**Background**

A consumer brand sells pool equipment to private owners and wants a cordless, tracked robotic pool cleaner, made for it under contract. Owners want to drop it in, leave it, and lift it out without dragging a cable. It scrubs and vacuums floor, walls and waterline. Planned volume is 30,000 a year. It sits in the middle of the market: cost matters, but a leak or an early return costs the brand more.

**Goals**

- Clean pools of up to 200 m² on one charge, running for 2 hours.
- Climb vertical walls to the waterline.
- Move at least 12 m³/h of water and hold back grit down to 0.2 mm.
- Hold at least 4 L of debris, up to 1 kg wet, and empty from above without tools.
- Lift out by one hand. The grip must take 200 N, which allows for water still draining.

**Constraints**

- At most 500 mm long, 450 mm wide and 270 mm high, and 13.5 kg dry.
- Works to 5 m depth; electrical parts to IP68.
- Chlorinated water, sand and strong sun.
- Nominal supply 25.9 V, about 110 W at full power. The brand's existing charger, 29.4 V at 1 A on a two-pin lead, must serve it.
- No finger may reach a fast-moving part through any opening, also while the debris container is out.
- It stops by itself out of the water, and one press of its power control stops all motion.
- Tracks and debris container can be replaced with hand tools.

## Design

**What the brief comes down to**

At 5 m the water presses with 49 kPa. A wall gives no support, so the robot must be nearly weightless in water and press itself on. Two hours allow little power. The grip load of 200 N has to reach the hull through plastic.

Positions below are x from the middle, y rearward from the tracks' nose, and z up from a level 76 mm under the front axle. The pool floor is at z -1.4.

**1. Flood the hull and seal one box**

Sealing the whole hull would enclose about 298 × 330 × 170 mm, or 17 L. At 12 kg such a robot floats. So the hull floods, and one box of glass-filled PBT holds battery, motors and main board. Its silicone gasket, 2.9 mm high in a 2.2 mm groove, is squeezed by 24% under 22 screws. Water pressure adds to the clamping.

Foam floats sit high, and two stainless ballast bars lie low and aft, to right the robot. I estimate 7 N of weight in water. Every 100 g of surplus mass adds up to 1 N.

The battery's 21 cells weigh 0.3 kg more than 14 would, so the ballast bars are only 19 mm wide. At 44 mm they would weigh 0.32 kg more, or 2.8 N in water. With less steel aft the nose is heavier, so whether the robot rights itself and still swims level must be worked out and tested.

**2. Hold the wall with the pumps**

Two 58 mm axial impellers draw water through a 174 × 40 mm slot underneath and throw it out through the top. The grille's open area is about 1,700 mm². At 15 m³/h the jet leaves at 2.4 m/s and pushes with 1,000 × 0.0042 × 2.4 = 10 N. With the suction under the skirt I expect about 20 N, so the tracks need a friction coefficient of 7/20 = 0.35. A load of 1 kg of wet sand weighs about 5 N more in water and raises that to 12/20 = 0.6. If wet tile gives less, the pumps must press harder.

One larger pump loses on height. The 55 mm long pump motors end 6 mm above the battery, and a single motor of the same diameter and twice the power would run into it.

**3. Let two motors drive tracks and brushes**

Separate brush motors would add two sealed shafts. Instead each brush's axis lies inside the front wheel's outline, and the brush is geared to the wheel. A 21-tooth pinion turns a 37-tooth bridge gear that runs loose on the front axle. That turns a double brush gear of 24 and 19 teeth, whose outer row drives an 80-tooth ring inside the wheel. Brush and wheel turn the same way.

- Ratio: 80/19 × 24/21 = 4.81. A 140 rpm motor gives 29 rpm at the wheel, or 13 m/min.
- Coverage: 285 mm across both brushes × 13 m/min = 3.7 m²/min, so 200 m² takes 54 minutes without overlap.
- Force: 1.1 N·m × 24/21 × 63% efficiency leaves 0.79 N·m at the brush gear. A hard-working brush takes 0.5. The rest gives 0.29 × 80/19 / 0.072 m = 17 N a side, 34 N in all, against 7 N of weight, or 12 N with that sand, plus drag.
- Teeth: a 5 N·m peak puts 5/0.06 = 83 N on the ring's teeth. On 6.6 mm of shared face that is 83/(6.6 × 1.5 × 0.31) = 27 MPa. Acetal yields at about 60; fatigue and wear in grit are still to be tried.

The gears are acetal, because nylon swells in water. The motor shaft has a ball bearing behind two lip seals, which keeps gear load off the seals.

**4. Stretch the tracks on, without a tensioner**

A tensioner is one more sliding part in sand. The track is an endless polyurethane loop of 85 Shore A, moulded short and stretched by 0.57%: 0.0057 × 20 MPa × 38 × 3.2 mm² = 14 N a run. A pull above 2 × 14 = 28 N a side leaves the slack run loose, and the drive's peak is 5/0.072 = 69 N. Teeth 5 mm deep and a guide 0.3 mm behind them are there to keep it engaged; a test at that peak must show whether it jumps. Inner wheel flanges and the side covers hold it sideways.

**5. Scrub softly and catch what comes loose**

The EPDM fins reach 48 mm from an axis 47.8 mm above the floor and run at 122 rpm. Their tips move 2.8 times as fast as the track. The roof is about 2 mm above them, which limits their length.

Debris rises through the slot and a flap into a top-loading basket of about 4.9 L with 180 µm mesh. A bottom door would let dirty water fall back while the robot is lifted. A cross wall and seams lapped at 0.12 mm make the pumps draw through the filter. Four 2 mm air vents in the basket's cover still let grit past, and mesh there would trap air once wet. They need float valves that shut when the air is out. The pumps' 6 kPa can hold a float on a 2 mm hole with 0.02 N, so it must weigh over 2 g to drop open when the waterline brings new air. Its size, and how it seats on a wall, have to be worked out, then tested with grit on floor and wall.

**6. Carry 200 N from the handle**

The handle is part of the upper shell, with a slot of 189 × 27 mm. Lifting at y 25 pivots the shell about screw towers at y 232, against side screws at y 104: 200 × 207/128 / 2 = 162 N a side. On a 3.5 mm screw and a 2.2 mm seat that is 21 MPa in ASA. Arms of the brush hood take the load on to the hull.

**7. Power, controls and leads**

The 29.4 V charger fixes seven lithium cells in series. Two of 3.4 Ah in parallel would give 25.9 V × 6.8 Ah = 176 Wh, so two hours would allow 88 W. Both pumps take about 51 W at 85% and 83 W at full speed, which would leave 5 W for drives and electronics. Two hard-working brushes ask 2 × 0.5 × 12.8 rad/s / 0.63 = 20 W at the motor shafts alone, and walls need full pump speed. So three cells of 3.4 Ah lie in parallel and allow 25.9 × 10.2 / 2 = 132 W, at a higher price and over ten hours' charging. In two rows all 21 should fit the pack's case of 216 × 70 × 45 mm, to be checked with its maker.

The power key's web spans 11 mm. At 5 m it carries 4.7 N, half of it on the rim, and the switch needs 5 N. Any press cuts all four motors without the controller. Two electrodes stop them in air.

Motor and battery leads stay in the box. One M12 lead goes to the panel and one M8 lead to the forward ranger. Loops let cover and top be lifted before they are unplugged. There are no hoses; a moulded funnel joins both pumps to the outlet.

**Making it at 30,000 a year**

- Injection moulded: hull, pump shroud and funnel in ABS; hood, shell, deck, lid and side covers in ASA for the sun; wheels and gears in acetal; box in PBT-GF30; basket in PP. Walls are drafted, and slides form the side holes.
- Moulded rubber: brush mats and skirt in EPDM; flaps, gasket and key in silicone.
- Stainless 316: turned axles and brush shafts, sawn ballast. The box's bearing bores are cored small and reamed.
- Bought: motors, battery, bearings, seals, ranger, connectors, mesh and A4 screws.

**Assembly and service**

1. Fit skirt, drain flaps, ballast and axles to the hull, then the brushes on their centre support, their shafts and bushes.
2. Fill and close the box and leak-test it. Add impellers, shroud, funnel and floats.
3. Screw the box in from below; fit the hood with its ranger.
4. Fit gears, wheels and guides. Stretch on the tracks; add side covers and hub caps.
5. Drop in the basket, plug in the panel, and screw on the shell with deck and lid.

For a new track, lift two hub caps, undo two screws and take off the side cover.

**Check against the brief**

| Target | Verdict |
|---|---|
| 500 × 450 × 270 mm | Met: 438 over brush and fitted track, 400, 237 over the cap's stud |
| 13.5 kg | Met at 12 kg |
| 200 m² on a charge | Covered twice in 2 hours on paper; navigation to be tested |
| 2 hours | Met on paper, even at constant full power: 4.3 A × 2 h = 8.6 of 10.2 Ah when new; to be tested, also with an aged pack, once the pack's maker has checked that the cells fit |
| Walls and waterline | To be tested; depends on trim and on tile friction |
| 12 m³/h | To be tested; estimate 15 |
| 0.2 mm grit | Mesh met at 0.18; missed at the open vents; leakage past seams to be tested |
| 4 L | Met at about 4.9 L |
| 1 kg wet debris | To be tested |
| 200 N grip | Screw seats 21 MPa; whole handle to be tested |
| 5 m, IP68 | To be tested |
| 25.9 V, about 110 W, charger | Voltage and power met: 4.3 A limit, 111 W; fit of the charger's plug to be tested |
| Fingers | Outlet slots 3.8 mm, pump guard about 5 mm; to be tested with a probe. The brushes lie open at the nose, their soft tips at 0.6 m/s; the buyer must say whether that counts as fast |
| Stop in air, stop by one press | Provided; to be tested |
| Emptying from above without tools | Met: lid, basket and its cover open by finger |
| Chlorine, sand and sun | To be tested |
| Service with hand tools | Met |
| Mid-market cost | Not costed; needs quotes for tools and bought parts before release |

Weak spots: the fins overlap the floor by only 0.2 mm, so wear soon costs scrubbing contact, and lasting contact is missed. They must grow by 1 mm, half the room under the roof. But longer fins prop up the nose until they bend, and the robot weighs only 7 N in water. How thin or slanted they must be for the tracks to keep their grip has to be worked out and tried. The tracks have no take-up as they creep. How much of their 14 N lasts has to be measured, and they must be moulded shorter if it is too little. Sand will set the life of the lip seals, and a worn one lets water in to the lithium battery. Two contacts under the pack, 0.5 mm above the box's floor, then make its protection board cut off motors and charger. On a wall the water runs to the rear, so they may act only when the robot is level again. A second pair must go at the box's rear wall.

The model that follows doesn't yet have the vent valves, the longer fins or the second pair of contacts. Please hold its release until all three are in.

design.py (build123d, millimetres) builds the pieces and their assembly, and ends with product, the parts list, where each made piece names the folder of its shop programs. Its other words: bodies: what moves as one, the first standing still; joins: how the copies of a body hold; joints: a tree, each at 0 in the pose drawn; after: joints that move first; holds_by: the pair that keeps a setting, or hand, or load; flexible: thin and springy; stops: copies that meet at the end of a range; couples: gears, screws, belts and cables; rolls: how it runs on the floor; cables: drawn only; order: each copy with the way it comes from, and how far; show: about six seconds of the product at work; comes_out: pulls right out; along: threaded on before the wire is fixed; slings: cloth or cord fast to two bodies; in_place: wound, tied or threaded where it sits; limbs: a latch, tab or flap that bends as part of its piece; yearly: how many are made in a year; spec: the ratings, loads, sizes and flows of such a product; drives: what moves each axis; tools: tool points with their payload. Part 1 of 4:

FILE: design.py
"""Cordless tracked pool cleaner. x runs across, y rearward from the nose of the tracks, z up."""

from functools import cache
from math import acos, asin, atan2, cos, degrees, hypot, pi, radians, sin, sqrt, tan

from build123d import *


WALL, DRAFT, FINE_DRAFT, GAP = 3, 1, 0.6, 0.3
COVE, RIB_COVE = 1.5, 1.2  # radii in the corners between walls, and at the roots of ribs and thin walls
SIDES = (1, -1)
UP, DOWN, OUT, IN, BACK, AHEAD = (0, 0, 1), (0, 0, -1), (1, 0, 0), (-1, 0, 0), (0, 1, 0), (0, -1, 0)


def lean(length, angle=FINE_DRAFT):
    return length * tan(radians(angle))


def polar(centre, radius, angle):
    return centre[0] + radius * cos(radians(angle)), centre[1] + radius * sin(radians(angle))


def both(places):
    """Each place, and its twin on the other side of the robot."""
    return [(side * x, *rest) for x, *rest in places for side in (SIDES if x else (1,))]


# Tracks and wheels
FRONT_AXLE, WHEELBASE = (76, 76), 309
LUGS, FRONT_TEETH, REAR_TEETH, LUG_PITCH = 65, 30, 17, 15.04  # the pitch of the fitted track in the middle of its band, about which it bends
FRONT_R, REAR_R = (teeth * LUG_PITCH / (2 * pi) for teeth in (FRONT_TEETH, REAR_TEETH))
REAR_AXLE = (FRONT_AXLE[0] + WHEELBASE, FRONT_AXLE[1] - FRONT_R + REAR_R)
TREAD = 5.6  # pitch line to lug tips
RIDE = FRONT_R + TREAD - FRONT_AXLE[1]  # the tracks carry the datum of all heights that far above the floor
STRETCH = 1.4  # the track is drawn slack, that much short at each end; 0.6% of stretch gives 14 N in each run of 85 A polyurethane
FRONT_BEND, REAR_BEND, RUN = (FRONT_AXLE[0] + STRETCH, FRONT_AXLE[1]), (REAR_AXLE[0] - STRETCH, REAR_AXLE[1]), WHEELBASE - 2 * STRETCH
UPPER_RUN = 2 * atan2(FRONT_R - REAR_R, RUN)
FRONT_WRAP, REAR_WRAP = FRONT_R * (pi + UPPER_RUN), REAR_R * (pi - UPPER_RUN)
SLACK_PITCH = (2 * RUN + FRONT_WRAP + REAR_WRAP) / LUGS
TRACK_X, TRACK_WIDTH, BELT = 178, 38, 3.2
LUG_ROOT, LUG_TIP, LUG_GROOVE, LUG_BEVEL = 8.6, 4.4, 1.8, 2
COG_ROOT, COG_TIP, COG_HEIGHT, COG_WIDTH = 7.4, 4.8, 5, 23  # the track's inner teeth
WHEEL_X, WHEEL_WIDTH, WHEEL_FLANGE, WHEEL_RIM, WHEEL_WEB, WHEEL_RIBS = 162.6, 27.4, 3.4, 2.2, 2.4, 8
AXLE_D, AXLE_THREAD, AXLE_TAP, AXLE_DRILL, AXLE_EDGE, AXLE_GRIP = 12, 5, 11, 14.5, 0.5, 0.08  # knurled at the inner end, and pressed hot into a blind socket
AXLE_END_X, FRONT_AXLE_LENGTH, REAR_AXLE_LENGTH, AXLE_KNURL, AXLE_PAD, AXLE_PAD_X = 189, 44, 37, (1.5, 10), 18, 143.5
BUSH_D, BUSH_LENGTH, BUSH_FLANGE, BUSH_RIM, PRESS, RUNNING = 16, 8, 20, 1, 0.1, 0.24
BEAD, BEAD_LENGTH, BEAD_DEPTH = 0.35, 2.4, 4  # snaps each bush in
GUIDE_Y, GUIDE_WIDTH, GUIDE_CORNER, GUIDE_PLAY, GUIDE_SCREWS = (151, 341), 24, 10, 0.3, [(175, 40), (175, 92), (315, 46)]
GUIDE_RIBS, GUIDE_SLOT = range(195, 300, 20), 1.4  # the rear screw's hole is a slot, that much longer than wide
HUB_D, HUB_FROM, HUB_TO = 21, 166.3, 185.7

# Wet gears, all of acetal, which doesn't swell in water as nylon does
MODULE, BACKLASH, FACE, GEAR_X, RING_RELIEF = 1.5, 0.3, 8, 154, 0.8
PINION_Z, BRIDGE_Z, BRUSH_IN_Z, BRUSH_OUT_Z, RING_Z = 21, 37, 24, 19, 80
BRUSH_ANGLE, MOTOR_ANGLE = 220.4, 20
BRUSH_AXIS = polar(FRONT_AXLE, MODULE * (RING_Z - BRUSH_OUT_Z) / 2, BRUSH_ANGLE)
MOTOR_AXIS = polar(FRONT_AXLE, MODULE * (BRIDGE_Z + PINION_Z) / 2, MOTOR_ANGLE)
BRIDGE_HUB = (156, 165)
BRUSH_IN_FACE = 7.6  # the brush gear's larger row clears the wheel's rim at full end play
CROSS_PIN, CROSS_PIN_X, PINION_END = (3, 20), 156.2, 2.2  # ISO 2338 pin, pressed into the motor's shaft

# Brushes
BRUSH_R, BRUSH_LENGTH, BRUSH_GAP, FINS, FIN, TABS, SLIT = 48, 138, 9, 20, 1.3, 6, 1.2
BRUSH_X = (BRUSH_GAP / 2, BRUSH_GAP / 2 + BRUSH_LENGTH)
MAT_R, MAT_WALL, CORE_FLANGE_R, CORE_FLANGE = 30.5, 3, 32, 2
MAT_KEYS, MAT_KEY, CORE_WALL, CORE_HUB, CORE_RECESS = 3, 3, 3, 26, (12, 10.4)  # three keys, so that the hexagons of both cores always line up
FLOOD_HOLES, FLOOD_HOLE, FLOOD_RING = 6, 8, 20  # let the air out of the brush
SHAFT_HEX, SHAFT_END_X, SHAFT_FROM_X, SHAFT_EDGE, SPIGOT_D, SPIGOT, SPIGOT_EDGE = 7.938, 168, 0.2, 0.3, 6, 12.6, 0.5  # 5/16 inch hexagon bar
SUPPORT, SUPPORT_R, SUPPORT_SCREWS, SUPPORT_TOP, SUPPORT_SEAT = 3.8, 29, (54, 68), 98.4, 5.6
SUPPORT_HUB = (11, 12.2)  # reaches to that x inside each brush, and bears its spigot

# Hull
FLOOR_Z, HULL_X, HULL_REAR, HULL_TUCK, HULL_CORNER, HULL_EDGE, HULL_RIM = 13, 152, 412, 9, 17, 8, 42
RIM_BEAD, RIM_BEAD_Y = (1.35, 0.9), 122  # at the sides and at the rear; shuts the seam, so that the pumps draw through the slot
CHEEK_R, CHEEK_X, CHEEK_RING, TUNNEL_AXIS, TUNNEL_R = 69, 158, 2.5, (43.1, 44.2), 52.5  # the tunnel opens behind the brush, so that debris passes
ROOF_Z = TUNNEL_AXIS[1] + TUNNEL_R + WALL / 2
SLOT_Y, SLOT, SLOT_CORNER, THROAT_Z = 305, (174, 40), 5, 37
DRAIN_AT, DRAIN_D, DRAIN, DRAIN_HOLES, DRAIN_HOLE, DRAIN_RING = (83, 238), 43, 1.5, 6, 9, 13
FLOOR_SCREWS = both([(117.5, 109.5), (117.5, 204.5)])
TOWERS, TOWER_BORE = both([(143, 232, 143, 3.5), (0, 402, 112, 3.5), (132, 397, 77.4, 4.2)]), 9.6  # x, y, top, screw
SKIRT_FRONT, SKIRT_REAR, SKIRT_CORNER, SKIRT_FOOT, SKIRT_Z, SKIRT_FLARE = (120, 160), (100, 342), 19, 8, 3, 4
SKIRT_SLITS, PEG_D = (0, 40, 80), 3.5
BALLAST, BALLAST_AT, BALLAST_HOLES, BALLAST_HOLE, BALLAST_Z = (128, 19.05, 6.35), (65, 367), 70, 4.6, 26  # 3/4 x 1/4 inch flat bar; low and aft, it rights the robot under its floats
BALLAST_SCREWS = both([(BALLAST_AT[0] + way * BALLAST_HOLES / 2, BALLAST_AT[1]) for way in SIDES])
NOTCH, NOTCH_TOP, FLOOR_RIBS, SEAM = 21.4, 141, (268, 332), 0.12  # SEAM: the gap in a lap between the pool and the pumps' side of the filter
BULKHEAD_Y, BULKHEAD, BULKHEAD_Z, BULKHEAD_LAP, BULKHEAD_LEAD, NOSE_DRAINS = 76.7, 2.8, (84, 148), 7.5, (10, 134.6, 4.4), both([(70, 72)])  # shuts the flooded nose and handle off from the pumps
CURTAIN_ROOT_Z = 184.4  # a cove at this height fills the narrow angle between the shell's part of the bulkhead and its roof
BASKET_GUIDES, BASKET_RAMP, BASKET_PLAY = (40, 70), (46, 66, 8), 0.6  # ribs ahead and behind at that x; foot, top and reach of their ramps

# Upper shell with the handle; its shoulder is a plane that falls toward the rear
SHOULDER_Z, SHOULDER_ANGLE, BAND_DEPTH = 198, 11, 50
SLOPE = tan(radians(SHOULDER_ANGLE))
BAND = [(BAND_DEPTH, 156.6, 2, 416.2, 58, 16, 373), (6.5, 155.8, 16.5, 415.3, 55, 16, 372.5)]  # depth, half width, front, rear, corner radii, start of the rear facet
BROW = [BAND[1], (1, 153.4, 20, 412.9, 52, 15, 371.7), (-1.5, 150.2, 26, 409.6, 48, 14, 371)]  # likewise: its rounded upper edge
COLLAR = (157.2, 335, 416.8, 10, 21.5)  # round the hull's rear corners
DOME = [(1, 149.8, 66, 409.2, 38, 14, 370.5), (0.5, 146.6, 70.4, 405, 34, 14, 369.8), (0, 140.3, 75, 397.5, 30, 14, 369.5)]  # share of the shoulder's fall, then likewise
NOSE_CUT, NOSE_CUT_R = (4.5, 134.5), 39
GRIP_Y, GRIP, GRIP_DEPTH, GRIP_EDGE = 43.5, (189, 27), 9, 1.5
GRIP_LIP = [(186, 6), (191.2, 2.6)]  # z and width at its foot and its crest: a level lip, which rises out of the slope behind the slot
VENT_AT, VENT_PITCH, VENT = (123, 43), (9, 8.5), (5, 2.2)
PLUG_AT, PLUG_D, PLUG, PLUG_STEM, PLUG_SEAT_X, PLUG_CUP_X = (104, 164.6), 19, 1.5, 11, 151.2, 149
PLUG_RIM_D = 22.4
SEAM_Z = 192.6
WELL, FRONT_OPENING = (130, 231, 388, 16), (104, 100, 222, 10)  # half width, front, rear, corner
DECK_SCREWS, SPRUE_Z = both([(119, 106), (128, 178)]), 212.5
LID_REST, REST_X, REST_Z, REST_PAD = (0, WELL[1] - 3.6), 7, 211.5, (4, 1.6)
UNDER_CENTRE, UNDER_R, UNDER, UNDER_REAR, UNDER_FOOT_Z, UNDER_OPENING, UNDER_EDGE = (3.5, 128), 45.4, 2.4, 43, 151.5, (196, 32), 1
UNDER_SLOT, UNDER_SLOTS = (8, 3), both([(0, 21), (50, 21), (100, 21), (25, 24), (75, 24), (110, 37), (133, 37)])
UNDER_SCREWS, UNDER_SEAT_Z = both([(121, 30.5)]), 171

# Brush hood
HOOD_R, HOOD_LIP, HOOD_TOP, HOOD_X, FRONT_WALL_TOP = 66, 167, 116.5, 148.2, (43.5, 157)
CONE_Z, CONE_Y, CONE_D, CONE_ANGLE = 115, 43, 20, 19
SCOOP = [(38, 97.5, 137), (GRIP_Y + GRIP[1] / 2, 93, 144.5)]  # y, half width, floor
SCOOP_CORNER, SCOOP_EDGE, ARM_X, ARM_COVE, HOOD_SCREWS, HOOD_SCREW_X = 13, 4, (140.6, 144.8), 1.1, [(40, 114), (66, 126)], 154.2  # arms and screws

# Deck, lid and panel
RIM_Z, TOP_Z, CEILING_Z = 217, 218.3, 214.5
CROWN = (131, 84, 390, 24, 15, 369)
PLATEAU_INSET, PLATEAU_BEVEL = 7.5, 2.5
SEAM_TOP_Y, SEAM_BOTTOM_Y, SEAM_GAP = 220.2, 228, 0.7
SEAM_LIP = 2.4  # the deck reaches that far under the lid
OUTLET_Y, OUTLET_D, OUTLET_SLOTS, OUTLET_SLOT, OUTLET_BAR = 185.5, 59, 9, 3.8, 4
OUTLET_SOCKET, OUTLET_GASKET, OUTLET_GAP = 65.6, (59, 65, 3), 2  # the funnel has 1 mm of play all round, and ends against a foam ring
DECK_GROOVES, DECK_PITCH, DECK_GROOVE, GROOVE_DEPTH = 11, 5.8, 3.2, 0.9
LID_GROOVES, LID_PITCH, LID_GROOVE, LID_FIELD = 49, 4.8, 2.4, (224, 376)
PANEL_Y, PANEL, PANEL_Z, PANEL_WALL, PANEL_FOOT_Z, PANEL_EAR_X = 123, (190, 44), 219.4, 2.5, 197, 102
CONTROL_X, BUTTON_D, BUTTON_Z, ELECTRODES = 71, 25, 222.4, both([(36, 108)])
BUTTON_TOP, BUTTON_SKIRT, BUTTON_GRIP, BUTTON_FOOT_Z, BUTTON_BORE, SWITCH_HEIGHT, SWITCH_GAP = 2.4, 2.5, 0.4, 215.6, 14, 5, 0.3
BUTTON_SPAN, BUTTON_WEB = 11, 1.2
CAP_D, CAP_Z, CAP_HEIGHT, CAP_FLUTES, STUD_D, STUD_HEAD = 28.5, 219.4, 13.4, 30, 3, 4.9
SOCKET_THREAD, SOCKET_PITCH, CAP_THREAD, SOCKET_BARREL, SOCKET_RECESS = 22, 1.5, 8.5, 16, 33  # M22 x 1.5 for the cap, M16 in the panel
CAP_SEAL, CAP_TOP, SOCKET_FLANGE, SOCKET_THREADED, SOCKET_MOUTH = (15, 3), 2.4, 1.5, 5.5, 10.1  # the cap seats on the flange with its ring squeezed by 20%
TETHER_WIDTH, TETHER, TETHER_Y, TETHER_BEND = 3.4, 1.1, 70, 26
PANEL_BOARD, PANEL_BOARD_X, PANEL_BOARD_Z, BOARD = (140, 36), -17, 208, 1.6
PANEL_BOARD_SCREWS, PANEL_LEAD, CHARGE_LEAD, ELECTRODE_HOLE = [(-50, 134), (46, 134)], (16, 110), (46, 123), 2.2
LAMP_PITCH, LAMP_D, LAMP_DASH = 15.4, 4, (7, 1.6)
LAMPS = [(i * LAMP_PITCH, PANEL_Y + j * LAMP_PITCH / 2) for i in (-1.5, -0.5, 0.5, 1.5) for j in SIDES]  # four for the programmes, four for the charge
LIGHT_GUIDE = (58, 26, 1.5)
LID_AXIS, LID_OPENS, HINGE_X, HINGE_WIDTH, HINGE_PIN, NECK_R, NECK = (201.5, 208), 100, 116, 17, 5, 25.5, 3.7
HINGE_SCREWS, HINGE_FOOT_Z, HINGE_RIB = (238, 250), 206, 40
LATCH_Y, LATCH_WIDTH, LATCH, LATCH_BARB, LATCH_BENDS = 386, 28, 1.5, 1.2, 4.4

# Side covers
COVER_X, COVER_FACE_X, COVER_WALL, COVER_PLAY, COVER_BEVEL = 191, 200, 3, 3.6, 8
POCKET_DEPTH, POCKET_SLOPE = 3.2, 6
FRONT_POCKET = [(FRONT_AXLE, 57.5), ((202, 33), 14.3), ((116, 93), 33)]
REAR_POCKET = [((226, 89), 15), ((291, 56.6), 38), (REAR_AXLE, 26.3)]
HUB_CAP_D, HUB_CAP_FLATS, HUB_CAP_TILT, HUB_CAP = 28.5, 26, -6, 1.3
HUB_CAP_WELL, HUB_CAP_LEG, HUB_CAP_BARB = 20, 6, 0.55

# Sealed box and what it holds
BOX_WALL, BOX_CORNER, BOX_COVE, BOX_FLANGE, BOX_LID = 4, 7, 2, 10.5, 3.6
BOX = [(20, 128, 103, 215.2), (55, 128.4, 102.6, 215.6), (80, 128.7, 90.6, 215.9), (132, 129.3, 90, 216.5)]  # z, half width, front, rear
BOX_Z, (BOX_TOP, BOX_X, BOX_FRONT, BOX_REAR) = BOX[0][0], BOX[-1]
BOX_LID_Z, BOX_RIB, BOX_RIBS = BOX_TOP + BOX_LID, 7, (32, 80, 100, 120)
GASKET, GASKET_WIDTH, GASKET_HEIGHT, GROOVE_WIDTH, GROOVE, GROOVE_COVE = 1, 2.4, 2.9, 3.6, 2.2, 0.6
BOX_SCREWS = both([(x, y) for x in (0, 40, 80, 118) for y in (BOX_FRONT - 6, BOX_REAR + 6)] + [(BOX_X + 6, y) for y in (100, 135, 171, 206)])
MOTOR_D, MOTOR_CIRCLE, MOTOR_PILOT, MOTOR_SHAFT, MOTOR_FLAT, MOTOR_FACE_X, MOTOR_PAD_X = 42, 35, 14, 8, 7, 124.5, 128.5
GEARBOX_LENGTH, DRIVE_LENGTH, DRIVE_SHAFT, PUMP_LENGTH, PUMP_SHAFT, SHAFT_FLAT_LENGTH = 44, 92, 40, 55, 33, 8.5
DRIVE_SHAFT_TAP, PUMP_SHAFT_TAP = 6.5, 10
SEAL_D, SEAL_WIDTH, SEAL_BOSS, SPOT_FACE = 16, 5, 21, 9  # shaft seal 8 x 16 x 5
LEAD_IN, SHAFT_LEAD_IN = (0.5, 1), (0.7, 1.5)  # across and along: at the mouth of a seal's bore, at the end of a shaft
SEAL_X = HULL_X - 2 * SEAL_WIDTH - LEAD_IN[1]
BEARING_WIDTH, BEARING_RACE, SEAL_CORED = 5, 10.6, 15.6  # ball bearing 688, on the dry side of the seals, in a bore that is cored small and reamed 16 H7
BEARING_X = SEAL_X - BEARING_WIDTH
PUMP_X, IMPELLER_D, IMPELLER_HUB, IMPELLER_Z, IMPELLER_HEIGHT, BLADES, BLADE, BLADE_PITCH = 35, 58, 22, 153, 15, 4, 2.2, 35
DUCT_Z, DUCT_TOP_Z, DUCT_WALL, TIP_GAP, DUCT_SCREWS = 152, 172, 2.2, 1, both([(67, OUTLET_Y + way * 29) for way in SIDES])
FUNNEL_KNEE = 2  # each bend of the funnel's wall is rounded over that length to either side
BLADE_EDGE, GUARD_BAR, GUARD_PITCH, GUARD_Z = 0.6, (2.2, 4), 7.2, 139  # the guard's 5 mm gaps keep a finger in the basket's well from the impellers
PACK_VOLTS = 25.9
PACK, PACK_Y, PACK_Z, PACK_LUG, PACK_LUG_Z = (216, 70, 45), 174, 26, (14, 20, 4), 36  # behind the drive motors, so that it lifts straight out
PACK_SCREWS = both([((PACK[0] + PACK_LUG[0]) / 2, PACK_Y)])
LEAK_CONTACT, LEAK_CONTACTS_X = (3, 1.5), (-10, 10)  # diameter and reach; under the pack, they end 0.5 mm above the box's floor
DESICCANT, DESICCANT_AT = (56, 24, 12), (0, 123, BOX_Z + BOX_WALL)
MAIN_BOARD, MAIN_BOARD_Y, MAIN_BOARD_Z = (190, 42), 141, 125
MAIN_BOARD_SCREWS = both([(90, MAIN_BOARD_Y + way * 16) for way in SIDES])
MAIN_BOARD_POSTS = both([(x, MAIN_BOARD_Y + 11) for x in (17, 45)])  # back the plugs
MAIN_PLUGS = {"drive right": 75, "pump right": 56, "panel": 33, "pack": 8, "ranger": -25, "pump left": -56, "drive left": -75}
MAIN_PLUG_Y = MAIN_BOARD_Y + 15
PORTS, PORT_THREAD, PORT_FLANGE, PORT_TAIL = both([(16, 108)]), 16, (20, 4), 15  # the panel's socket, M12 A on an M16 x 1.5 thread; then the ranger's
LEAD_THREAD, LEAD_REACH, LEAD_D, LEAD_BEND, LEAD_ARM, LEAD_TURN = 12, 8.5, 19, 26, 29, 135  # the panel's angled plug, M12 x 1
SMALL_PORT_THREAD, SMALL_PORT_FLANGE = 10, (13, 3)  # the ranger's socket, M8 A on an M10 x 0.75 thread
SMALL_LEAD_THREAD, SMALL_LEAD_REACH, SMALL_LEAD = 8, 6.5, (10, 32)  # its straight plug, M8 x 1, which passes the hood's hole and the ranger's nut
VALVE_AT, VALVE_THREAD, VALVE_TAIL, VALVE_HEAD = (56, 108), 12, 10, (17, 6)
FLOAT_X, FLOAT_Y, FLOAT_Z, FLOAT_PEGS = (36, 78, 137), (80, 142, 192), 186, [(110, 112), (110, 172)]
NOSE_FLOAT, NOSE_FLOAT_AT = (115, 35), (82, 72, 118.7)
LID_FLOAT, LID_FLOAT_Z, LID_FLOAT_PEGS = (125, 233.5, 380, 8, 12, 363), 193.9, both([(72, 260), (72, 350)])

# Basket
BASKET_X, BASKET_Y, BASKET_TOP, BASKET_WALL, BASKET_CORNER = 127, (232.5, 382), 191, 2.4, 12
BASKET_BAR, WINDOW_ROWS, MESH, CHIMNEY_Z, FLAP, FLAP_PEGS = 9, ((47, 106), (115, 172)), 0.4, 62, 1.5, (-66, -22, 22, 66)
BASKET_HOOK_Z, BASKET_HOOK, BASKET_BARB, END_WINDOW_ROWS = (152, 170), 20, 1.5, ((47, 92), (101, 146))
BASKET_COLLAR, BASKET_FLARE, THROAT_EDGE = 6, 2, 1.2
FINGER_WELL, BASKET_HANDLE, HANDLE_POST_X = (92, 76, 28), (84, 16, 4.5), 36
GUSSET, GUSSET_Y, GUSSET_END = 1.8, 17, 2.5  # under the cover, to either side of each hook: thickness, offset, depth at the lip
BASKET_VENTS, BASKET_VENT = both([(112, 248), (112, 366)]), 2  # let the air out from under the cover

# Screws: diameter, length, head diameter, head height
SCREWS = {"Board screw": (2.9, 8, 5.5, 2.4), "Trim screw": (2.9, 9.5, 5.5, 2.4), "Side screw": (3.5, 9.5, 6.6, 2.9), "Case screw": (3.5, 13, 6.6, 2.9),
          "Frame screw": (4.2, 16, 8, 3.5), "Floor screw": (4.2, 16, 8, 3.5), "Hub screw": (4, 10, 8, 3.1), "Pinion screw": (4, 8, 8, 3.1), "Sealing screw": (4, 10, 8, 3.1), "Axle screw": (5, 12, 9.5, 3.7)}
PILOT = {2.9: 2.4, 3.5: 2.9, 4.2: 3.4}  # at the mouth of the cored hole
HARD_PILOT = {2.9: 2.5, 3.5: 3, 4.2: 3.6}  # likewise, in PC and glass-filled PBT


# Shapes that several pieces use

def pin(at, way, d, length, draft=FINE_DRAFT):
    """A boss or a cored hole, d across at its root and narrowing along its way."""
    root = Plane(at, z_dir=way)
    return Solid.make_cone(d / 2, d / 2 - lean(length, draft), length, root) if draft else Solid.make_cylinder(d / 2, length, root)


def boss(at, way, d, length):
    """A drafted boss, d across at its free end, with its root that far along the way."""
    return pin(Vector(at) + Vector(way) * length, -Vector(way), d + 2 * lean(length), length)


def mouth(at, way, d, lead_in):
    """The chamfer where a hole of diameter d begins."""
    return Solid.make_cone(d / 2 + lead_in[0], d / 2 - lead_in[0], 2 * lead_in[1], Plane(at, z_dir=way))


def rib(at, size, height, way=UP, draft=FINE_DRAFT):
    """A drafted block, with that size at its root."""
    root = Plane(at, x_dir=BACK if way[0] else OUT, z_dir=way)
    tip = [side - 2 * lean(height, draft) for side in size]
    return Solid.make_loft([Wire.make_rect(*size, root), Wire.make_rect(*tip, root.offset(height))], True)


def across(profile, x0, x1):
    """A side profile, drawn in y and z, carried from x0 to x1."""
    return Solid.extrude((Plane.YZ.offset(x0) * profile).face(), (x1 - x0, 0, 0))


def lengthwise(corners, y0, y1):
    """A cross profile, its corners in x and z, carried from y0 to y1."""
    return Solid.extrude(outline(*((x, y0, z) for x, z in corners)), (0, y1 - y0, 0))


def outline(*corners):
    return Face(Wire.make_polygon(corners))


def plan(half, front, rear, r_front, r_rear=None, facet=None, z=0, slope=0, inset=0):
    """A plan view with round corners, on a plane that passes z at y = 0 and falls rearward by slope; the rear corners may be cut at 45 degrees from y = facet on."""
    stretch, r_rear = hypot(1, slope), r_rear or r_front
    x, y = half - r_rear, rear * stretch - r_rear
    corner = [(x, facet * stretch), (x - y + facet * stretch, y)] if facet else [(x, y)]
    right = [((half - r_front, front * stretch + r_front), r_front), *((centre, r_rear) for centre in corner)]
    return Plane((0, 0, z), x_dir=OUT, z_dir=(0, slope, 1)) * wrap(right + [((-x, y), r) for (x, y), r in right[::-1]], inset)


def wrap(circles, inset=0):
    """The face that a band encloses when it is laid round circles, listed anticlockwise."""
    circles = [(centre, r - inset) for centre, r in circles]
    normals = [degrees(atan2(q[1] - p[1], q[0] - p[0]) - acos((r - s) / hypot(q[0] - p[0], q[1] - p[1]))) for (p, r), (q, s) in zip(circles, circles[1:] + circles[:1])]
    edges = []
    for k, (centre, r) in enumerate(circles):
        start, end = normals[k - 1], normals[k]
        edges.append(Edge.make_three_point_arc(*(polar(centre, r, start + share * ((end - start) % 360)) for share in (0, 0.5, 1))))
        edges.append(Edge.make_line(polar(centre, r, end), polar(*circles[(k + 1) % len(circles)], end)))
    return Face(Wire(edges))


def stadium(size, y, z, inset=0, slope=0, x=0):
    length, width = size
    return Plane((x, y, z), x_dir=OUT, z_dir=(0, slope, 1)) * wrap([((side * (length - width) / 2, 0), width / 2) for side in SIDES], inset)


def tiers(*faces):
    """A solid with straight flanks from each outline to the next."""
    return Solid.make_loft([face.outer_wire() for face in faces], True)


def drafted(section, z0, z1, draft=FINE_DRAFT):
    """section(z, inset) gives an outline; the solid narrows from z0 to z1."""
    return tiers(section(z0, 0), section(z1, lean(abs(z1 - z0), draft)))


def shoulder(y, depth=0):
    return SHOULDER_Z - depth - SLOPE * y


def above_shoulder(depth):
    return across(outline((-50, shoulder(-50, depth)), (450, shoulder(450, depth)), (450, 300), (-50, 300)), -250, 250)


def twins(shapes):
    """Features of the right side, and their mirror images on the left."""
    return [*shapes, *(shape.mirror(Plane.YZ) for shape in shapes)]


def inside_corners(part):
    """The edges along which two faces meet in a sharp hollow."""
    normals, corners = {}, ShapeList()
    for face in part.faces():
        for edge in face.edges():
            normal = face.normal_at(edge @ 0.5)
            if normals.setdefault(edge, normal).cross(normal).dot(edge % 0.5) > 0.5:
                corners.append(edge)
    return corners


def blunted(room, axis, end, radius=COVE):
    """A cutter with its first (0) or last (-1) face along that axis rounded off, so that it leaves a cove."""
    return room.fillet(radius, room.faces().sort_by(axis)[end].edges())


def gear(teeth, z=0, internal=False):
    """Involute teeth of 20 degrees with one tooth on +x; internal gives the room inside a ring gear."""
    pitch = MODULE * teeth / 2
    base = pitch * cos(radians(20))
    root, tip = (pitch - 0.85 * MODULE, pitch + 1.25 * MODULE) if internal else (pitch - 1.25 * MODULE, pitch + MODULE)
    involute = lambda r: tan(acos(base / r)) - acos(base / r)
    half = lambda r: degrees((pi * MODULE + (BACKLASH if internal else -BACKLASH)) / (4 * pitch) + involute(pitch) - involute(max(r, base)))
    radii, edges = (max(root, base), (max(root, base) + tip) / 2, tip), []
    for k in range(teeth):
        at = lambda r, way, k=k: polar((0, 0), r, 360 * k / teeth + way * half(r))
        edges += [Edge.make_three_point_arc(*(at(r, way) for r in radii)) for way in SIDES]
        edges += [Edge.make_line(at(root, way), at(base, way)) for way in SIDES if root < base]
        edges += [Edge.make_line(at(tip, -1), at(tip, 1)), Edge.make_line(at(root, 1), at(root, -1, k + 1))]
    return Pos(0, 0, z) * Face(Wire.combine(edges)[0])


def d_socket(z, length):
    """Snug at its floor on the end of a motor shaft, 8 across and 7 over its flat."""
    play = lean(length) + 0.01
    with BuildPart() as end:
        with BuildSketch(Plane.XY.offset(z)):
            Circle(MOTOR_SHAFT / 2 + play)
            with Locations((MOTOR_FLAT + play, 0)):
                Rectangle(MOTOR_SHAFT, 2 * MOTOR_SHAFT, mode=Mode.SUBTRACT)
        extrude(amount=length, taper=FINE_DRAFT)
    return end.part


def hexagon(flats, z, length, draft=0.0):
    """With draft, it is that wide at its narrow end, z + length."""
    return tiers(*(outline(*((*polar((0, 0), (flats + more) / sqrt(3), 60 * k), level) for k in range(6))) for level, more in ((z, 2 * lean(abs(length), draft)), (z + length, 0))))


def turned(*profile):
    """A solid of revolution about z, from (radius, z) corners."""
    return Solid.revolve(outline(*((r, 0, z) for r, z in profile)), 360, Axis.Z)


def round_about(count, shape, start=0):
    return [shape.rotate(Axis.Z, start + 360 * k / count) for k in range(count)]


def pull_through(x, y, z, grip, way=1):
    """A rubber peg whose barb is pulled through a wall that is grip thick."""
    r = PEG_D / 2
    return Pos(x, y, z) * turned((0, -0.5 * way), (r, -0.5 * way), (r, grip * way), (r + 0.7, grip * way), (r + 0.7, (grip + 0.6) * way), (1, (grip + 3.5) * way), (0, (grip + 3.5) * way))


# The skin

@cache
def band(inset=0):
    """The sloping frame that runs round the robot and ends in the handle."""
    section = lambda depth, *row, sink, step: plan(*row, z=SHOULDER_Z - depth - sink, slope=SLOPE, inset=step)
    wall = [section(*row, sink=sink, step=inset) for row, sink in zip(BAND, (bool(inset), 0.3 * inset))]
    brow = [section(*row, sink=sink * inset, step=step * inset) for row, sink, step in zip(BROW, (0.3, 0.7, 1), (1, 0.75, 0.4))]
    return tiers(*wall) + Solid.make_loft([face.outer_wire() for face in brow])


@cache
def dome(inset=0):
    """The swelling body between the shoulder and the seam."""
    return Solid.make_loft([plan(*row, z=SEAM_Z + share * (SHOULDER_Z - SEAM_Z) - inset, slope=share * SLOPE, inset=inset).outer_wire() for share, *row in DOME])


def collar(inset=0):
    depths = (BAND_DEPTH + bool(inset), HULL_RIM - SEAM - WALL + inset)
    return tiers(*(plan(*COLLAR, z=SHOULDER_Z - depth, slope=SLOPE, inset=inset + more) for depth, more in zip(depths, (0, 0.25))))


@cache
def crown(inset=0):
    """Deck and lid together; with an inset, the room inside them."""
    if inset:
        return blunted(tiers(plan(*DOME[-1][1:], z=SEAM_Z - 1, inset=inset - 0.4), plan(*CROWN, z=RIM_Z - inset * (RIM_Z - CEILING_Z) / WALL, inset=inset * 0.7)), Axis.Z, -1)
    with BuildPart() as skin:
        add(tiers(plan(*DOME[-1][1:], z=SEAM_Z), plan(*DOME[-1][1:], z=SEAM_Z + 1.5, inset=0.08), plan(*CROWN, z=RIM_Z - 0.8, inset=-0.3), plan(*CROWN, z=RIM_Z, inset=0.8)))
        add(tiers(plan(*CROWN, z=RIM_Z, inset=PLATEAU_INSET), plan(*CROWN, z=TOP_Z, inset=PLATEAU_INSET + PLATEAU_BEVEL)))
    return skin.part


def seam_y(z):
    return SEAM_TOP_Y + (SEAM_BOTTOM_Y - SEAM_TOP_Y) * (RIM_Z - z) / (RIM_Z - SEAM_Z)


def past_seam(way):
    """All that lies behind (1) or ahead of (-1) the seam between deck and lid, its gap included."""
    return across(outline(*((seam_y(z) - way * SEAM_GAP / 2, z) for z in (170, 230)), (225 + 250 * way, 230), (225 + 250 * way, 170)), -200, 200)


def tunnel(r, x):
    """The brush's room under a roof of radius r."""
    y, z = TUNNEL_AXIS
    with BuildSketch() as side:
        with BuildLine():
            Polyline((y, z + r), (y, ROOF_Z), (-60, ROOF_Z), (-60, -60), (y + r + lean(z + 60), -60), (y + r, z))
            CenterArc(TUNNEL_AXIS, r, 0, 90)
        make_face()
    return across(side.sketch, -x, x)


def hull_inside(z):
    """Half the width between the hull's walls, which are thickest where the mould parts."""
    return HULL_X - WALL - 0.1 + lean(z - ROOF_Z, DRAFT / 2 + 0.05)


def cheek_inside(z):
    return hull_inside(ROOF_Z + abs(z - ROOF_Z))


def hull_rear(z):
    """The rear wall tucks in below the rim."""
    return HULL_REAR - lean(shoulder(HULL_REAR, HULL_RIM) - z, HULL_TUCK)


@cache
def hull_room(grow=0):
    """The open inside of the hull, and all above it."""
    with BuildPart() as room:
        low, high = FLOOR_Z + WALL - grow, 280
        add(tiers(*(plan(hull_inside(z), -70, hull_rear(z) - WALL, 5, HULL_CORNER - WALL, z=z, inset=-grow) for z in (low, high))))
        fillet(room.faces().sort_by(Axis.Z)[0].edges(), HULL_EDGE - WALL - 0.5)
        add(tunnel(TUNNEL_R + WALL - grow, 200), mode=Mode.SUBTRACT)
    return room.part


@cache
def brush_room(grow=0):
    """The room between the cheeks, and all below it."""
    with BuildPart() as room:
        add(tunnel(TUNNEL_R + grow, 200))
        with Locations((0, 100, FLOOR_Z + grow)):
            Box(400, 60, FLOOR_Z + 60, align=(Align.CENTER, Align.CENTER, Align.MAX))
        with BuildSketch(Plane.XZ):
            Polygon(*((side * (cheek_inside(z) + grow), z) for side, z in ((1, -60), (1, ROOF_Z), (-1, ROOF_Z), (-1, -60))), align=None)
        extrude(amount=200, both=True, mode=Mode.INTERSECT)
    return room.part


def skirt_line(z, inset):
    (x0, y0), (x1, y1) = SKIRT_FRONT, SKIRT_REAR
    return Pos(0, 0, z) * wrap([(centre, SKIRT_CORNER) for centre in ((x0 + 4, y0 - 36), (x1, y1), (-x1, y1), (-x0 - 4, y0 - 36))], inset)


def skirt_leg(share):
    """A place on the middle of the skirt's foot, along its right leg."""
    x, y = (a + share * (b - a) for a, b in zip(SKIRT_FRONT, SKIRT_REAR))
    return x + SKIRT_CORNER - SKIRT_FOOT / 2, y + 1.5


SKIRT_PEGS = both([skirt_leg(share) for share in (0.06, 0.26, 0.62, 0.98)] + [(x, SKIRT_REAR[1] + SKIRT_CORNER - SKIRT_FOOT / 2) for x in (15, 60)])


def slot_plan(z, inset=0):
    return plan(SLOT[0] / 2, SLOT_Y - SLOT[1] / 2, SLOT_Y + SLOT[1] / 2, SLOT_CORNER, z=z, inset=inset)


def roof(y):
    return TUNNEL_AXIS[1] + sqrt(TUNNEL_R ** 2 - (y - TUNNEL_AXIS[0]) ** 2)


def tower(x, y, top):
    """A screw tower; one that stands at a wall runs into it."""
    r, root = TOWER_BORE / 2 + 2.1, FLOOR_Z + WALL - 1
    if x and abs(x) + 2 * r < HULL_X:
        return pin((x, y, root), UP, 2 * r, top - root, 0.55)
    beyond = (x * 1.1, y) if x else (x, y + 14)
    return drafted(lambda z, inset: Pos(0, 0, z) * wrap([((x, y), r), (beyond, r)], inset), root, top, 0.55) & hull_room(1.2) & drafted(lambda z, inset: plan(HULL_X - 0.9, 0, HULL_REAR - 1.9, 5, z=z, inset=inset), root, top, 0.55)


def hull_holes():
    """The holes that the lower mould half cores from below."""
    holes = [drafted(slot_plan, FLOOR_Z - 1, THROAT_Z + 1)]
    for x, y, top, screw in TOWERS:
        holes += [pin((x, y, FLOOR_Z - 1), UP, TOWER_BORE, top - WALL - FLOOR_Z + 1, 0.55), pin((x, y, top - WALL - 1), UP, screw + 0.3, WALL + 1, 0)]
    for x, y in FLOOR_SCREWS:
        holes += [pin((x, y, FLOOR_Z - 1), UP, 8.8, 4.6), pin((x, y, FLOOR_Z), UP, 4.5, BOX_Z - FLOOR_Z, 0)]
    for x, y in both([DRAIN_AT]):
        holes.append(pin((x, y, FLOOR_Z - 1), UP, DRAIN_D + 1.2, DRAIN + 1, 5))
    for y in SUPPORT_SCREWS:
        holes += [pin((0, y, 70), UP, 8.8, roof(y) + SUPPORT_SEAT - WALL - 70)]
    return holes


def notch(inset=0):
    """The side profile of the opening into which the sealed box's boss drops."""
    return wrap([(MOTOR_AXIS, NOTCH / 2), ((MOTOR_AXIS[0], 160), NOTCH / 2 + 0.8)], inset)


def arm_slot(z0, z1, flare=0):
    """Where the hood's right arm passes the bulkhead; the lower end may be flared."""
    inner, outer = ARM_X[0] + lean(BULKHEAD_Y - 6, 0.55) - 0.3, ARM_X[1] + 0.2
    lead_in = [(outer, z0 + 6 * flare), (outer + flare, z0), (inner - flare, z0), (inner, z0 + 6 * flare)] if flare else [(outer, z0), (inner, z0)]
    return lengthwise([(inner, z1), (outer, z1), *lead_in], BULKHEAD_Y - 6, BULKHEAD_Y + 6)


def bulkhead_face(z):
    return BULKHEAD_Y - BULKHEAD / 2 + lean(z - BULKHEAD_Z[0], 0.55)


def bulkhead():
    """The hull's part of it, with a bevel on its top edge and a notch for the ranger's lead."""
    (low, top), (x, z, width) = BULKHEAD_Z, BULKHEAD_LEAD
    front = [(bulkhead_face(level), level) for level in (low, top - 2, top)]
    wall = across(outline(*front[:2], (front[2][0] + 0.7, top), *((2 * BULKHEAD_Y - y, level) for y, level in (front[2], front[0]))), -HULL_X, HULL_X)
    return (wall & hull_room(1)) - [rib((x, BULKHEAD_Y, z), (width, 8), 20, draft=-FINE_DRAFT), *twins([arm_slot(ROOF_Z + 2 - SEAM, top + 1)])]


def axle_pad():
    """Deepens the front axle's socket, between the brush and the tunnel's roof."""
    seat = lambda x, inset: Plane.YZ.offset(x) * wrap([(FRONT_AXLE, AXLE_PAD / 2), ((FRONT_AXLE[0], ROOF_Z), AXLE_PAD / 2 + 0.3)], inset)
    face = lambda z: AXLE_PAD_X + lean(ROOF_Z - z)
    return drafted(seat, HULL_X - 1, AXLE_PAD_X, 0) & lengthwise([(face(60), 60), (HULL_X, 60), (HULL_X, ROOF_Z), (face(ROOF_Z), ROOF_Z)], 0, 100) & tunnel(TUNNEL_R + 1, HULL_X)


def axle_sockets():
    """With them, the pocket that cores the pad out."""
    pocket = lambda x, inset: Plane.YZ.offset(x) * wrap([(polar(FRONT_AXLE, 12.5, 114), 2.1), (polar(FRONT_AXLE, 11, 103), 1.8)], inset)
    seats = ((FRONT_AXLE, FRONT_AXLE_LENGTH, BRIDGE_HUB[0] - GAP), (REAR_AXLE, REAR_AXLE_LENGTH, BRIDGE_HUB[1]))
    sockets = [cut for at, length, x in seats for cut in (pin((AXLE_END_X - length, *at), OUT, AXLE_D - AXLE_GRIP, length, 0), mouth((x, *at), IN, AXLE_D - AXLE_GRIP, (0.3, 0.3)))]
    return sockets + [drafted(pocket, HULL_X + 0.5, AXLE_PAD_X + 2.6)]


def basket_guides():
    """Ribs on all four sides, whose ramps bring the basket's collar over the throat."""
    (foot, top, reach), root = BASKET_RAMP, FLOOR_Z + WALL - 1
    play = BASKET_PLAY - lean(BASKET_TOP - foot)

    def guide(at, way, length):
        section = lambda z, more: Wire.make_rect(length - more, 2.4 - 2 * lean(z - root), Plane(Vector(*at, z) + Vector(way) * (play + (length + more) / 2), x_dir=way, z_dir=UP))
        return Solid.make_loft([section(root, -0.4), section(foot, 0), section(top, reach)], True) & hull_room(1)

    ahead = guide((BASKET_GUIDES[0], BASKET_Y[0]), AHEAD, reach + 3) & rib((BASKET_GUIDES[0], BASKET_Y[0], root), (20, 2 * (reach + 3 + play)), top)
    return twins([ahead, guide((BASKET_GUIDES[1], BASKET_Y[1]), BACK, 34)] + [guide((BASKET_X, y), OUT, 34) for y in FLOOR_RIBS])

@cache
def make_hull():
    with BuildPart() as hull:
        with BuildSketch(Plane.YZ):
            Polygon((FRONT_AXLE[0], FLOOR_Z), (hull_rear(FLOOR_Z), FLOOR_Z), (HULL_REAR, shoulder(HULL_REAR, HULL_RIM)), (FRONT_AXLE[0], shoulder(FRONT_AXLE[0], HULL_RIM)), align=None)
        extrude(amount=HULL_X, both=True)
        fillet([edge for edge in hull.edges() if edge.center().Y > hull_rear(FLOOR_Z) + 1 and abs(edge.center().X) > 1], HULL_CORNER)
        fillet([edge for edge in hull.faces().sort_by(Axis.Z)[0].edges() if edge.center().Y > FRONT_AXLE[0] + 1], HULL_EDGE)
        add(tiers(*(plan(HULL_X + side, RIM_BEAD_Y, HULL_REAR + rear, 2.5, HULL_CORNER + 2, z=SHOULDER_Z - HULL_RIM - depth, slope=SLOPE)
                    for depth, side, rear in ((6.4, -0.6, -1.7), (3.5, RIM_BEAD[0] - 0.05, RIM_BEAD[1] - 0.05), (0, *RIM_BEAD)))))
        add(across(outline((TUNNEL_AXIS[0], 80), (FRONT_AXLE[0], 80), (FRONT_AXLE[0], ROOF_Z + WALL), (TUNNEL_AXIS[0], ROOF_Z + WALL)), 1 - HULL_X, HULL_X - 1))  # roof over the brushes
        # cheeks, each with a ring that shields the gears
        add(twins([boss((CHEEK_X, *FRONT_AXLE), IN, 2 * CHEEK_R - 0.4, CHEEK_X - HULL_X + 8)]))
        add(twins([blunted(pin((CHEEK_X, *FRONT_AXLE), IN, 2 * (CHEEK_R - CHEEK_RING), CHEEK_X - HULL_X, DRAFT), Axis.X, 0, RIB_COVE)]), mode=Mode.SUBTRACT)
        add(brush_room(), mode=Mode.SUBTRACT)
        fillet(inside_corners(hull.part).filter_by_position(Axis.X, WALL - HULL_X - 1, HULL_X - WALL + 1).filter_by_position(Axis.Z, FLOOR_Z + 1, ROOF_Z - WALL), COVE)  # between the tunnel and its cheeks
        add(hull_room(), mode=Mode.SUBTRACT)
        # seats of the axles, the brush bush, the track guide and the hood's screws
        add(twins([pin((HULL_X - 2, *at), OUT, d, x - HULL_X + 2) for at, d, x in ((FRONT_AXLE, AXLE_PAD, BRIDGE_HUB[0] - GAP), (REAR_AXLE, 18.4, BRIDGE_HUB[1]), (BRUSH_AXIS, HUB_D, CHEEK_X - BUSH_RIM),
                                                                                  *((at, 9.2, TRACK_X - WALL / 2) for at in GUIDE_SCREWS), *((at, 8.4, HOOD_SCREW_X) for at in HOOD_SCREWS))]))
        inner_floor = FLOOR_Z + WALL - 1
        throat = [slot_plan(z, lean(z - inner_floor) + edge - WALL) for z, edge in ((inner_floor, 0), (THROAT_Z - THROAT_EDGE, 0), (THROAT_Z, THROAT_EDGE))]
        add([tiers(*throat), bulkhead()] + [rib((0, y, inner_floor), (250, 2.2), BOX_Z - GAP - inner_floor) for y in (130, 158, 186)]
            + [rib((0, y, inner_floor), (2 * BASKET_X + 4, 2.2), THROAT_Z - 7 - inner_floor) for y in FLOOR_RIBS])
        for low, high in ((BULKHEAD_Z[0], ROOF_Z), (inner_floor, inner_floor + 2)):  # coves at the bulkhead's foot, then on the floor
            fillet(inside_corners(hull.part).filter_by_position(Axis.Z, low, high).filter_by_position(Axis.X, -BASKET_X - WALL, BASKET_X + WALL), RIB_COVE)
        add(twins([axle_pad()]) + basket_guides()
            + [tower(x, y, top) for x, y, top, _ in TOWERS]
            + [pin((x, y, inner_floor), UP, 14, BOX_Z - inner_floor) for x, y in FLOOR_SCREWS]
            + [pin((x, y, inner_floor), UP, DRAIN_D + 6, DRAIN + 1, 20) for x, y in both([DRAIN_AT])]
            + [pin((x, y, inner_floor), UP, 8.6, BALLAST_Z - inner_floor) for x, y in BALLAST_SCREWS]
            + [boss((0, y, roof(y) + SUPPORT_SEAT), DOWN, 12.4, SUPPORT_SEAT + (y - TUNNEL_AXIS[0]) / 6) - tunnel(TUNNEL_R + 1, 20) for y in SUPPORT_SCREWS])
        rings = [edge for edge in inside_corners(hull.part) if edge.is_closed and min(abs(abs(edge.center().X) - HULL_X), abs(edge.center().Z - FLOOR_Z - WALL)) < SEAM]
        rings += [edge for edge in inside_corners(hull.part) if hypot(edge.center().Y - REAR_AXLE[0], edge.center().Z - REAR_AXLE[1]) < AXLE_D]
        fillet(rings, RIB_COVE)  # round the bosses on the sides and on the floor
        for x, y, *_ in TOWERS:  # and where a tower runs into a wall
            fillet([edge for edge in inside_corners(hull.part) if hypot(edge.center().X - x, edge.center().Y - y) < TOWER_BORE + 1 and edge.length > 2 * TOWER_BORE and edge.center().Z < shoulder(y, HULL_RIM + 10)], RIB_COVE)
        add(hull_holes(), mode=Mode.SUBTRACT)
        holes = [pin((x, y, BALLAST_Z), DOWN, PILOT[4.2], BALLAST_Z - FLOOR_Z - 2) for x, y in BALLAST_SCREWS]
        holes += [pin((x, y, FLOOR_Z), UP, PEG_D + 0.1, WALL + DRAIN, 0) for x, y in SKIRT_PEGS + both([DRAIN_AT])]
        holes += [pin((*polar(at, DRAIN_RING, 360 * k / DRAIN_HOLES), FLOOR_Z), UP, DRAIN_HOLE, WALL + DRAIN, 0) for at in both([DRAIN_AT]) for k in range(DRAIN_HOLES)]
        holes += [pin((0, y, roof(y)), UP, 3.8, 8, 0) for y in SUPPORT_SCREWS] + [pin((x, y, roof(y) - 4), UP, 5, 12, 0) for x, y in NOSE_DRAINS]
        sideways = axle_sockets() + [pin((TRACK_X - WALL / 2, *at), IN, PILOT[4.2], TRACK_X - WALL / 2 - HULL_X + 0.4) for at in GUIDE_SCREWS]
        sideways += [pin((HULL_X - 6, *BRUSH_AXIS), OUT, BUSH_D, 20, 0), across(notch(), HULL_X - 6, CHEEK_X + 1)] + [boss((HULL_X - 4, *at), OUT, 3.8, 8) for at in HOOD_SCREWS]
        add(holes + twins(sideways), mode=Mode.SUBTRACT)
    return hull.part


def behind_hood(depth):
    """The side profile of all that lies behind the hood's face, by at least that depth."""
    lip, top = (polar(FRONT_AXLE, HOOD_R - depth, angle) for angle in (HOOD_LIP, HOOD_TOP - depth * 0.5))
    with BuildSketch() as side:
        with BuildLine():
            RadiusArc(lip, top, HOOD_R - depth)
            Polyline(top, (FRONT_WALL_TOP[0] + depth, FRONT_WALL_TOP[1]), (FRONT_WALL_TOP[0] + depth, 230), (200, 230), (200, 40), (lip[0], 40), lip)
        make_face()
        fillet(side.vertices().sort_by_distance((*top, 0))[0], COVE + depth)
    return side.sketch


def scoop(inset):
    """The finger recess behind the handle; a negative inset gives the outside of its wall."""
    ends = [(SCOOP[0][0], *SCOOP[0][1:]), (SCOOP[1][0] - inset, *SCOOP[1][1:])]
    return blunted(tiers(*(Plane.XZ.offset(-y) * plan(half, floor, 240, SCOOP_CORNER, inset=inset) for y, half, floor in ends)), Axis.Y, -1, SCOOP_EDGE - inset)


def sensor_cone(grow):
    return Pos(0, CONE_Y + grow, CONE_Z) * Rot(90, 0, 0) * Solid.make_cone(CONE_D / 2 + grow * 0.7, CONE_D / 2 + grow * 0.7 + lean(40, CONE_ANGLE), 40)


ARM_TOP = [(PLUG_AT[0] - 8, PLUG_AT[1] + 5), (44, 152)]


def arm_top(y):
    (y1, z1), (y0, z0) = ARM_TOP
    return z0 + (z1 - z0) * (y - y0) / (y1 - y0)


@cache
def make_hood():
    lip = polar(FRONT_AXLE, HOOD_R, HOOD_LIP)
    with BuildPart() as hood:
        add(across(behind_hood(0), -HOOD_X, HOOD_X))
        add(twins([across(behind_hood(0) & outline((0, 141), (60, 141), (60, 170), (0, 170)), HOOD_X, HULL_X - GAP)]))
        add(across(behind_hood(WALL), -160, 160), mode=Mode.SUBTRACT)
        add(across(outline((0, 141), (60, 141), (60, 160), (0, 160)), -160, 160) - band(WALL + GAP), mode=Mode.SUBTRACT)  # its upper corners follow the handle's
        add([across(outline((0, 0), (60, 0), (60, lip[1] - 1.2), (0, lip[1])), -160, 160), across(outline((0, FRONT_WALL_TOP[1] - 2), (60, FRONT_WALL_TOP[1]), (60, 240), (0, 240)), -160, 160)], mode=Mode.SUBTRACT)
        # a shelf carries the hull's roof on to the lip; arms reach back to the shell's side screws and hold the sealed box down
        shelf = across(outline((5, ROOF_Z - 1.7), (TUNNEL_AXIS[0] - GAP, ROOF_Z - 1.2), (TUNNEL_AXIS[0] - GAP, ROOF_Z + 1.1), (5, ROOF_Z + 1.6)), -HOOD_X, HOOD_X)
        stop_z, end_y = MOTOR_AXIS[1] + 5.5, MOTOR_AXIS[0] + NOTCH / 2 + 1.4
        arm = across(outline((5, ROOF_Z), (TUNNEL_AXIS[0] - 2, ROOF_Z + 0.5), (TUNNEL_AXIS[0] - 1, ROOF_Z + 2), (end_y - NOTCH - 4, ROOF_Z + 2), (end_y - NOTCH - 3, stop_z), (end_y, stop_z), (end_y, NOTCH_TOP + 1),
                             (PLUG_AT[0] + 6, PLUG_AT[1] + 5), *ARM_TOP, (5, ARM_TOP[1][1])), *ARM_X)
        saddle = pin((HULL_X + 2, *MOTOR_AXIS), IN, SEAL_BOSS + 2 * SEAM + 0.2, 20, 0)
        arm -= [saddle, Solid.extrude(outline((130, 0, 0), (ARM_X[0] - 0.1, 0, 0), (ARM_X[0] - 0.1 + lean(140, 0.55), 140, 0), (130, 140, 0)), (0, 0, 200))]
        inside = across(behind_hood(WALL / 2), -160, 160)
        add(shelf & inside)
        fillet(inside_corners(hood.part).filter_by_position(Axis.Z, ROOF_Z - WALL, ROOF_Z + WALL), RIB_COVE)
        add([part & inside for part in (*twins([arm]), scoop(-WALL) - above_shoulder(GRIP_DEPTH + GAP), sensor_cone(WALL))])
        root = ARM_X[1] - 1
        # a stopper on each arm fills the hull's notch over the box's boss
        bung = lambda x, inset: Plane.YZ.offset(x) * (notch(SEAM - 0.07 + inset) & outline((0, stop_z), (200, stop_z), (200, NOTCH_TOP - inset), (0, NOTCH_TOP - inset))).face()
        stopper = drafted(bung, root, HULL_X + RIM_BEAD[0] - 0.2, 0.55) - saddle
        low = MOTOR_AXIS[1] + SEAL_BOSS / 2 + 2.4
        pocket = rib((HULL_X + 2, MOTOR_AXIS[0], (low + NOTCH_TOP - 2.2) / 2), (NOTCH - 4.2, NOTCH_TOP - 2.2 - low), HULL_X + 2 - ARM_X[1], IN)
        add(twins([pin((root, *at), OUT, 8.8, cheek_inside(at[1] - 4.4) - root) for at in HOOD_SCREWS] + [pin((root, *PLUG_AT), OUT, 8.8, PLUG_CUP_X - root), stopper]))
        holes = twins([pin((HULL_X - 2, *at), IN, PILOT[3.5], 11) for at in (*HOOD_SCREWS, PLUG_AT)] + [pocket])
        add(holes + [scoop(0), sensor_cone(0), pin((0, CONE_Y, CONE_Z), BACK, SOCKET_BARREL + 0.2, WALL, 0)], mode=Mode.SUBTRACT)
        fillet(inside_corners(hood.part).filter_by_position(Axis.X, -ARM_X[0], ARM_X[0]).filter_by_position(Axis.Z, SCOOP[0][2], FRONT_WALL_TOP[1] - 1), RIB_COVE)  # behind the scoop's mouth
        for x in ARM_X:  # at the roots of the arms
            fillet([edge for edge in inside_corners(hood.part) if abs(abs(edge.center().X) - x) < 0.5 and edge.center().Y < SCOOP[1][0] - SCOOP_EDGE and not edge.is_closed], ARM_COVE)
    return hood.part


def grip_plan(depth, inset):
    return stadium(GRIP, GRIP_Y, shoulder(GRIP_Y, depth), inset, SLOPE)


def grip_opening(grow=0):
    """The handle's slot, with drafted walls and a rounded mouth."""
    top, r = BROW[-1][0], GRIP_EDGE
    edge = [grip_plan(top + r * (1 - cos(radians(turn))), r * (sin(radians(turn)) - 1) - grow) for turn in (20, 55, 85)]
    return tiers(grip_plan(-10, -r - grow), edge[0]) + Solid.make_loft([face.outer_wire() for face in edge]) + tiers(edge[-1], grip_plan(GRIP_DEPTH - grow, lean(GRIP_DEPTH, 3) - grow))


def plug_recess():
    x = BAND[0][1]
    return [pin((x + 2, *PLUG_AT), IN, PLUG_D + 0.5, PLUG + 2.1), pin((PLUG_SEAT_X, *PLUG_AT), OUT, PLUG_STEM, 8, 0), pin((PLUG_CUP_X, *PLUG_AT), OUT, 3.8, 8, 0)]


def curtain():
    """The shell's part of the bulkhead; the pumps' suction draws it against the hull's part."""
    low, top = BULKHEAD_Z[1] - BULKHEAD_LAP, SEAM_Z
    rear = lambda z: bulkhead_face(z) - SEAM
    front = lambda z: rear(top) - 2.4 + lean(top - z, 0.55)
    root, ahead = (front(CURTAIN_ROOT_Z), CURTAIN_ROOT_Z), front(top) - WALL
    profile = outline((front(low), low), (rear(low) - 0.6, low), (rear(low + 2), low + 2), (rear(top), top), (ahead, top), (ahead, CURTAIN_ROOT_Z), root)
    wall = across(profile.fillet_2d(RIB_COVE, profile.vertices().sort_by_distance((*root, 0))[:1]), -160, 160)
    cheek, cheek_top = cheek_inside(low) - 0.2, FRONT_AXLE[1] + CHEEK_R
    rim = lengthwise([(cheek - 0.1, low), (160, low), (160, cheek_top), (cheek, cheek_top)], 60, 90)
    return wall - twins([arm_slot(low, arm_top(rear(top)) + GAP, 1), rim])


@cache
def make_shell():
    with BuildPart() as shell:
        lip = tiers(*(stadium(GRIP, GRIP_Y, z, -width) for z, width in GRIP_LIP))
        add([band(), dome(), collar(), lip] + twins([boss((BAND[1][1] - 0.05, *PLUG_AT), IN, PLUG_RIM_D, 7)]))
        add([band(WALL), blunted(dome(WALL), Axis.Z, -1), collar(WALL)], mode=Mode.SUBTRACT)
        add([pin((-200, *NOSE_CUT), OUT, 2 * NOSE_CUT_R, 400, 0), pin((-200, *FRONT_AXLE), OUT, 2 * CHEEK_R, 400, 0)], mode=Mode.SUBTRACT)
        add(tiers(grip_plan(GRIP_DEPTH, -2.2), grip_plan(0, -2.6)))  # collar of the handle's slot
        fillet([edge for edge in inside_corners(shell.part) if abs(shoulder(edge.center().Y, BROW[-1][0] + WALL) - edge.center().Z) < GAP and edge.center().Y < DOME[0][2]], RIB_COVE)
        # bosses hang from the roof: for the five screws from below, the handle's underside and the side screws
        hanging = [boss((x, y, top), UP, 6.5 if screw < 4 else 2 * screw, SEAM_Z - top) for x, y, top, screw in TOWERS] + [boss((x, y, UNDER_SEAT_Z + 2), UP, 6, 22) for x, y in UNDER_SCREWS]
        face = lambda z: PLUG_CUP_X - lean(z - PLUG_AT[1] - 4.4)
        pad = Solid.extrude(outline((face(150), 0, 150), (BAND[1][1], 0, 150), (BAND[1][1], 0, 200), (face(200), 0, 200)), (0, 200, 0))
        hanging += twins([across(wrap([(PLUG_AT, 7.4), ((PLUG_AT[0], 190), 7.8)]), PLUG_CUP_X - 1, BAND[1][1] + 1) & pad])
        roofs = band(WALL / 2) + dome(WALL / 2)
        add([part & roofs for part in hanging + [curtain()]])
        add(twins([rib((HINGE_X + way * (HINGE_WIDTH / 2 + 1.9), LID_AXIS[0], SEAM_Z - 1), (3, 13), LID_AXIS[1] + HINGE_PIN / 2 + 1 - SEAM_Z) for way in SIDES]))
        # a post takes the sprue, well clear of the lid; its two fins carry the lid's front edge under a hand
        add([pin((*LID_REST, SEAM_Z - 1), UP, 6.6, SPRUE_Z - SEAM_Z + 1), *twins([rib((REST_X - 1, LID_REST[1], SEAM_Z - 1), (REST_PAD[0] + 3, 2.4), REST_Z - SEAM_Z + 1)])])
        cuts = [grip_opening(), *twins(plug_recess())]
        cuts += [Solid.extrude(plan(*opening, z=SEAM_Z - WALL - 0.5), (0, 0, WALL + 1)) for opening in (WELL, FRONT_OPENING)]
        cuts += twins([rib((HINGE_X, LID_AXIS[0] + 14, SEAM_Z - WALL - 0.5), (HINGE_WIDTH + 0.8, 44), WALL + 0.5, draft=0),
                       across(wrap([(LID_AXIS, HINGE_PIN / 2 + 0.1), ((LID_AXIS[0], 220), HINGE_PIN / 2 + 0.3)]), HINGE_X - HINGE_WIDTH / 2 - 4, HINGE_X + HINGE_WIDTH / 2 + 4)])
        cuts += [pin((x, y, top), UP, PILOT[screw], 10.7 * PILOT[screw], 0.55) for x, y, top, screw in TOWERS] + [pin((x, y, UNDER_SEAT_Z), UP, PILOT[2.9], 17) for x, y in UNDER_SCREWS]
        cuts += [pin((x, y, SEAM_Z), DOWN, 3.8, WALL + 1, 0) for x, y in DECK_SCREWS]
        vents = [(VENT_AT[0] + i * VENT_PITCH[0] / 2, VENT_AT[1] + j * VENT_PITCH[1] / 2) for i in SIDES for j in SIDES]  # let the air out of the handle
        cuts += [Solid.extrude(stadium(VENT, y, shoulder(y, 5), x=x), (0, 0, 8)) for x, y in both(vents)]
        add(cuts, mode=Mode.SUBTRACT)
        tip, z = LATCH_Y - LATCH_BARB, SEAM_Z - WALL + 0.1  # the lid's tongue snaps over this nose
        add(across(outline((WELL[2] + 1, z), (tip, z), (tip, z + 0.7), (LATCH_Y + 0.4, SEAM_Z - 0.2), (WELL[2] + 1, SEAM_Z - 0.2)), 6 - LATCH_WIDTH / 2, LATCH_WIDTH / 2 - 6))
    return shell.part
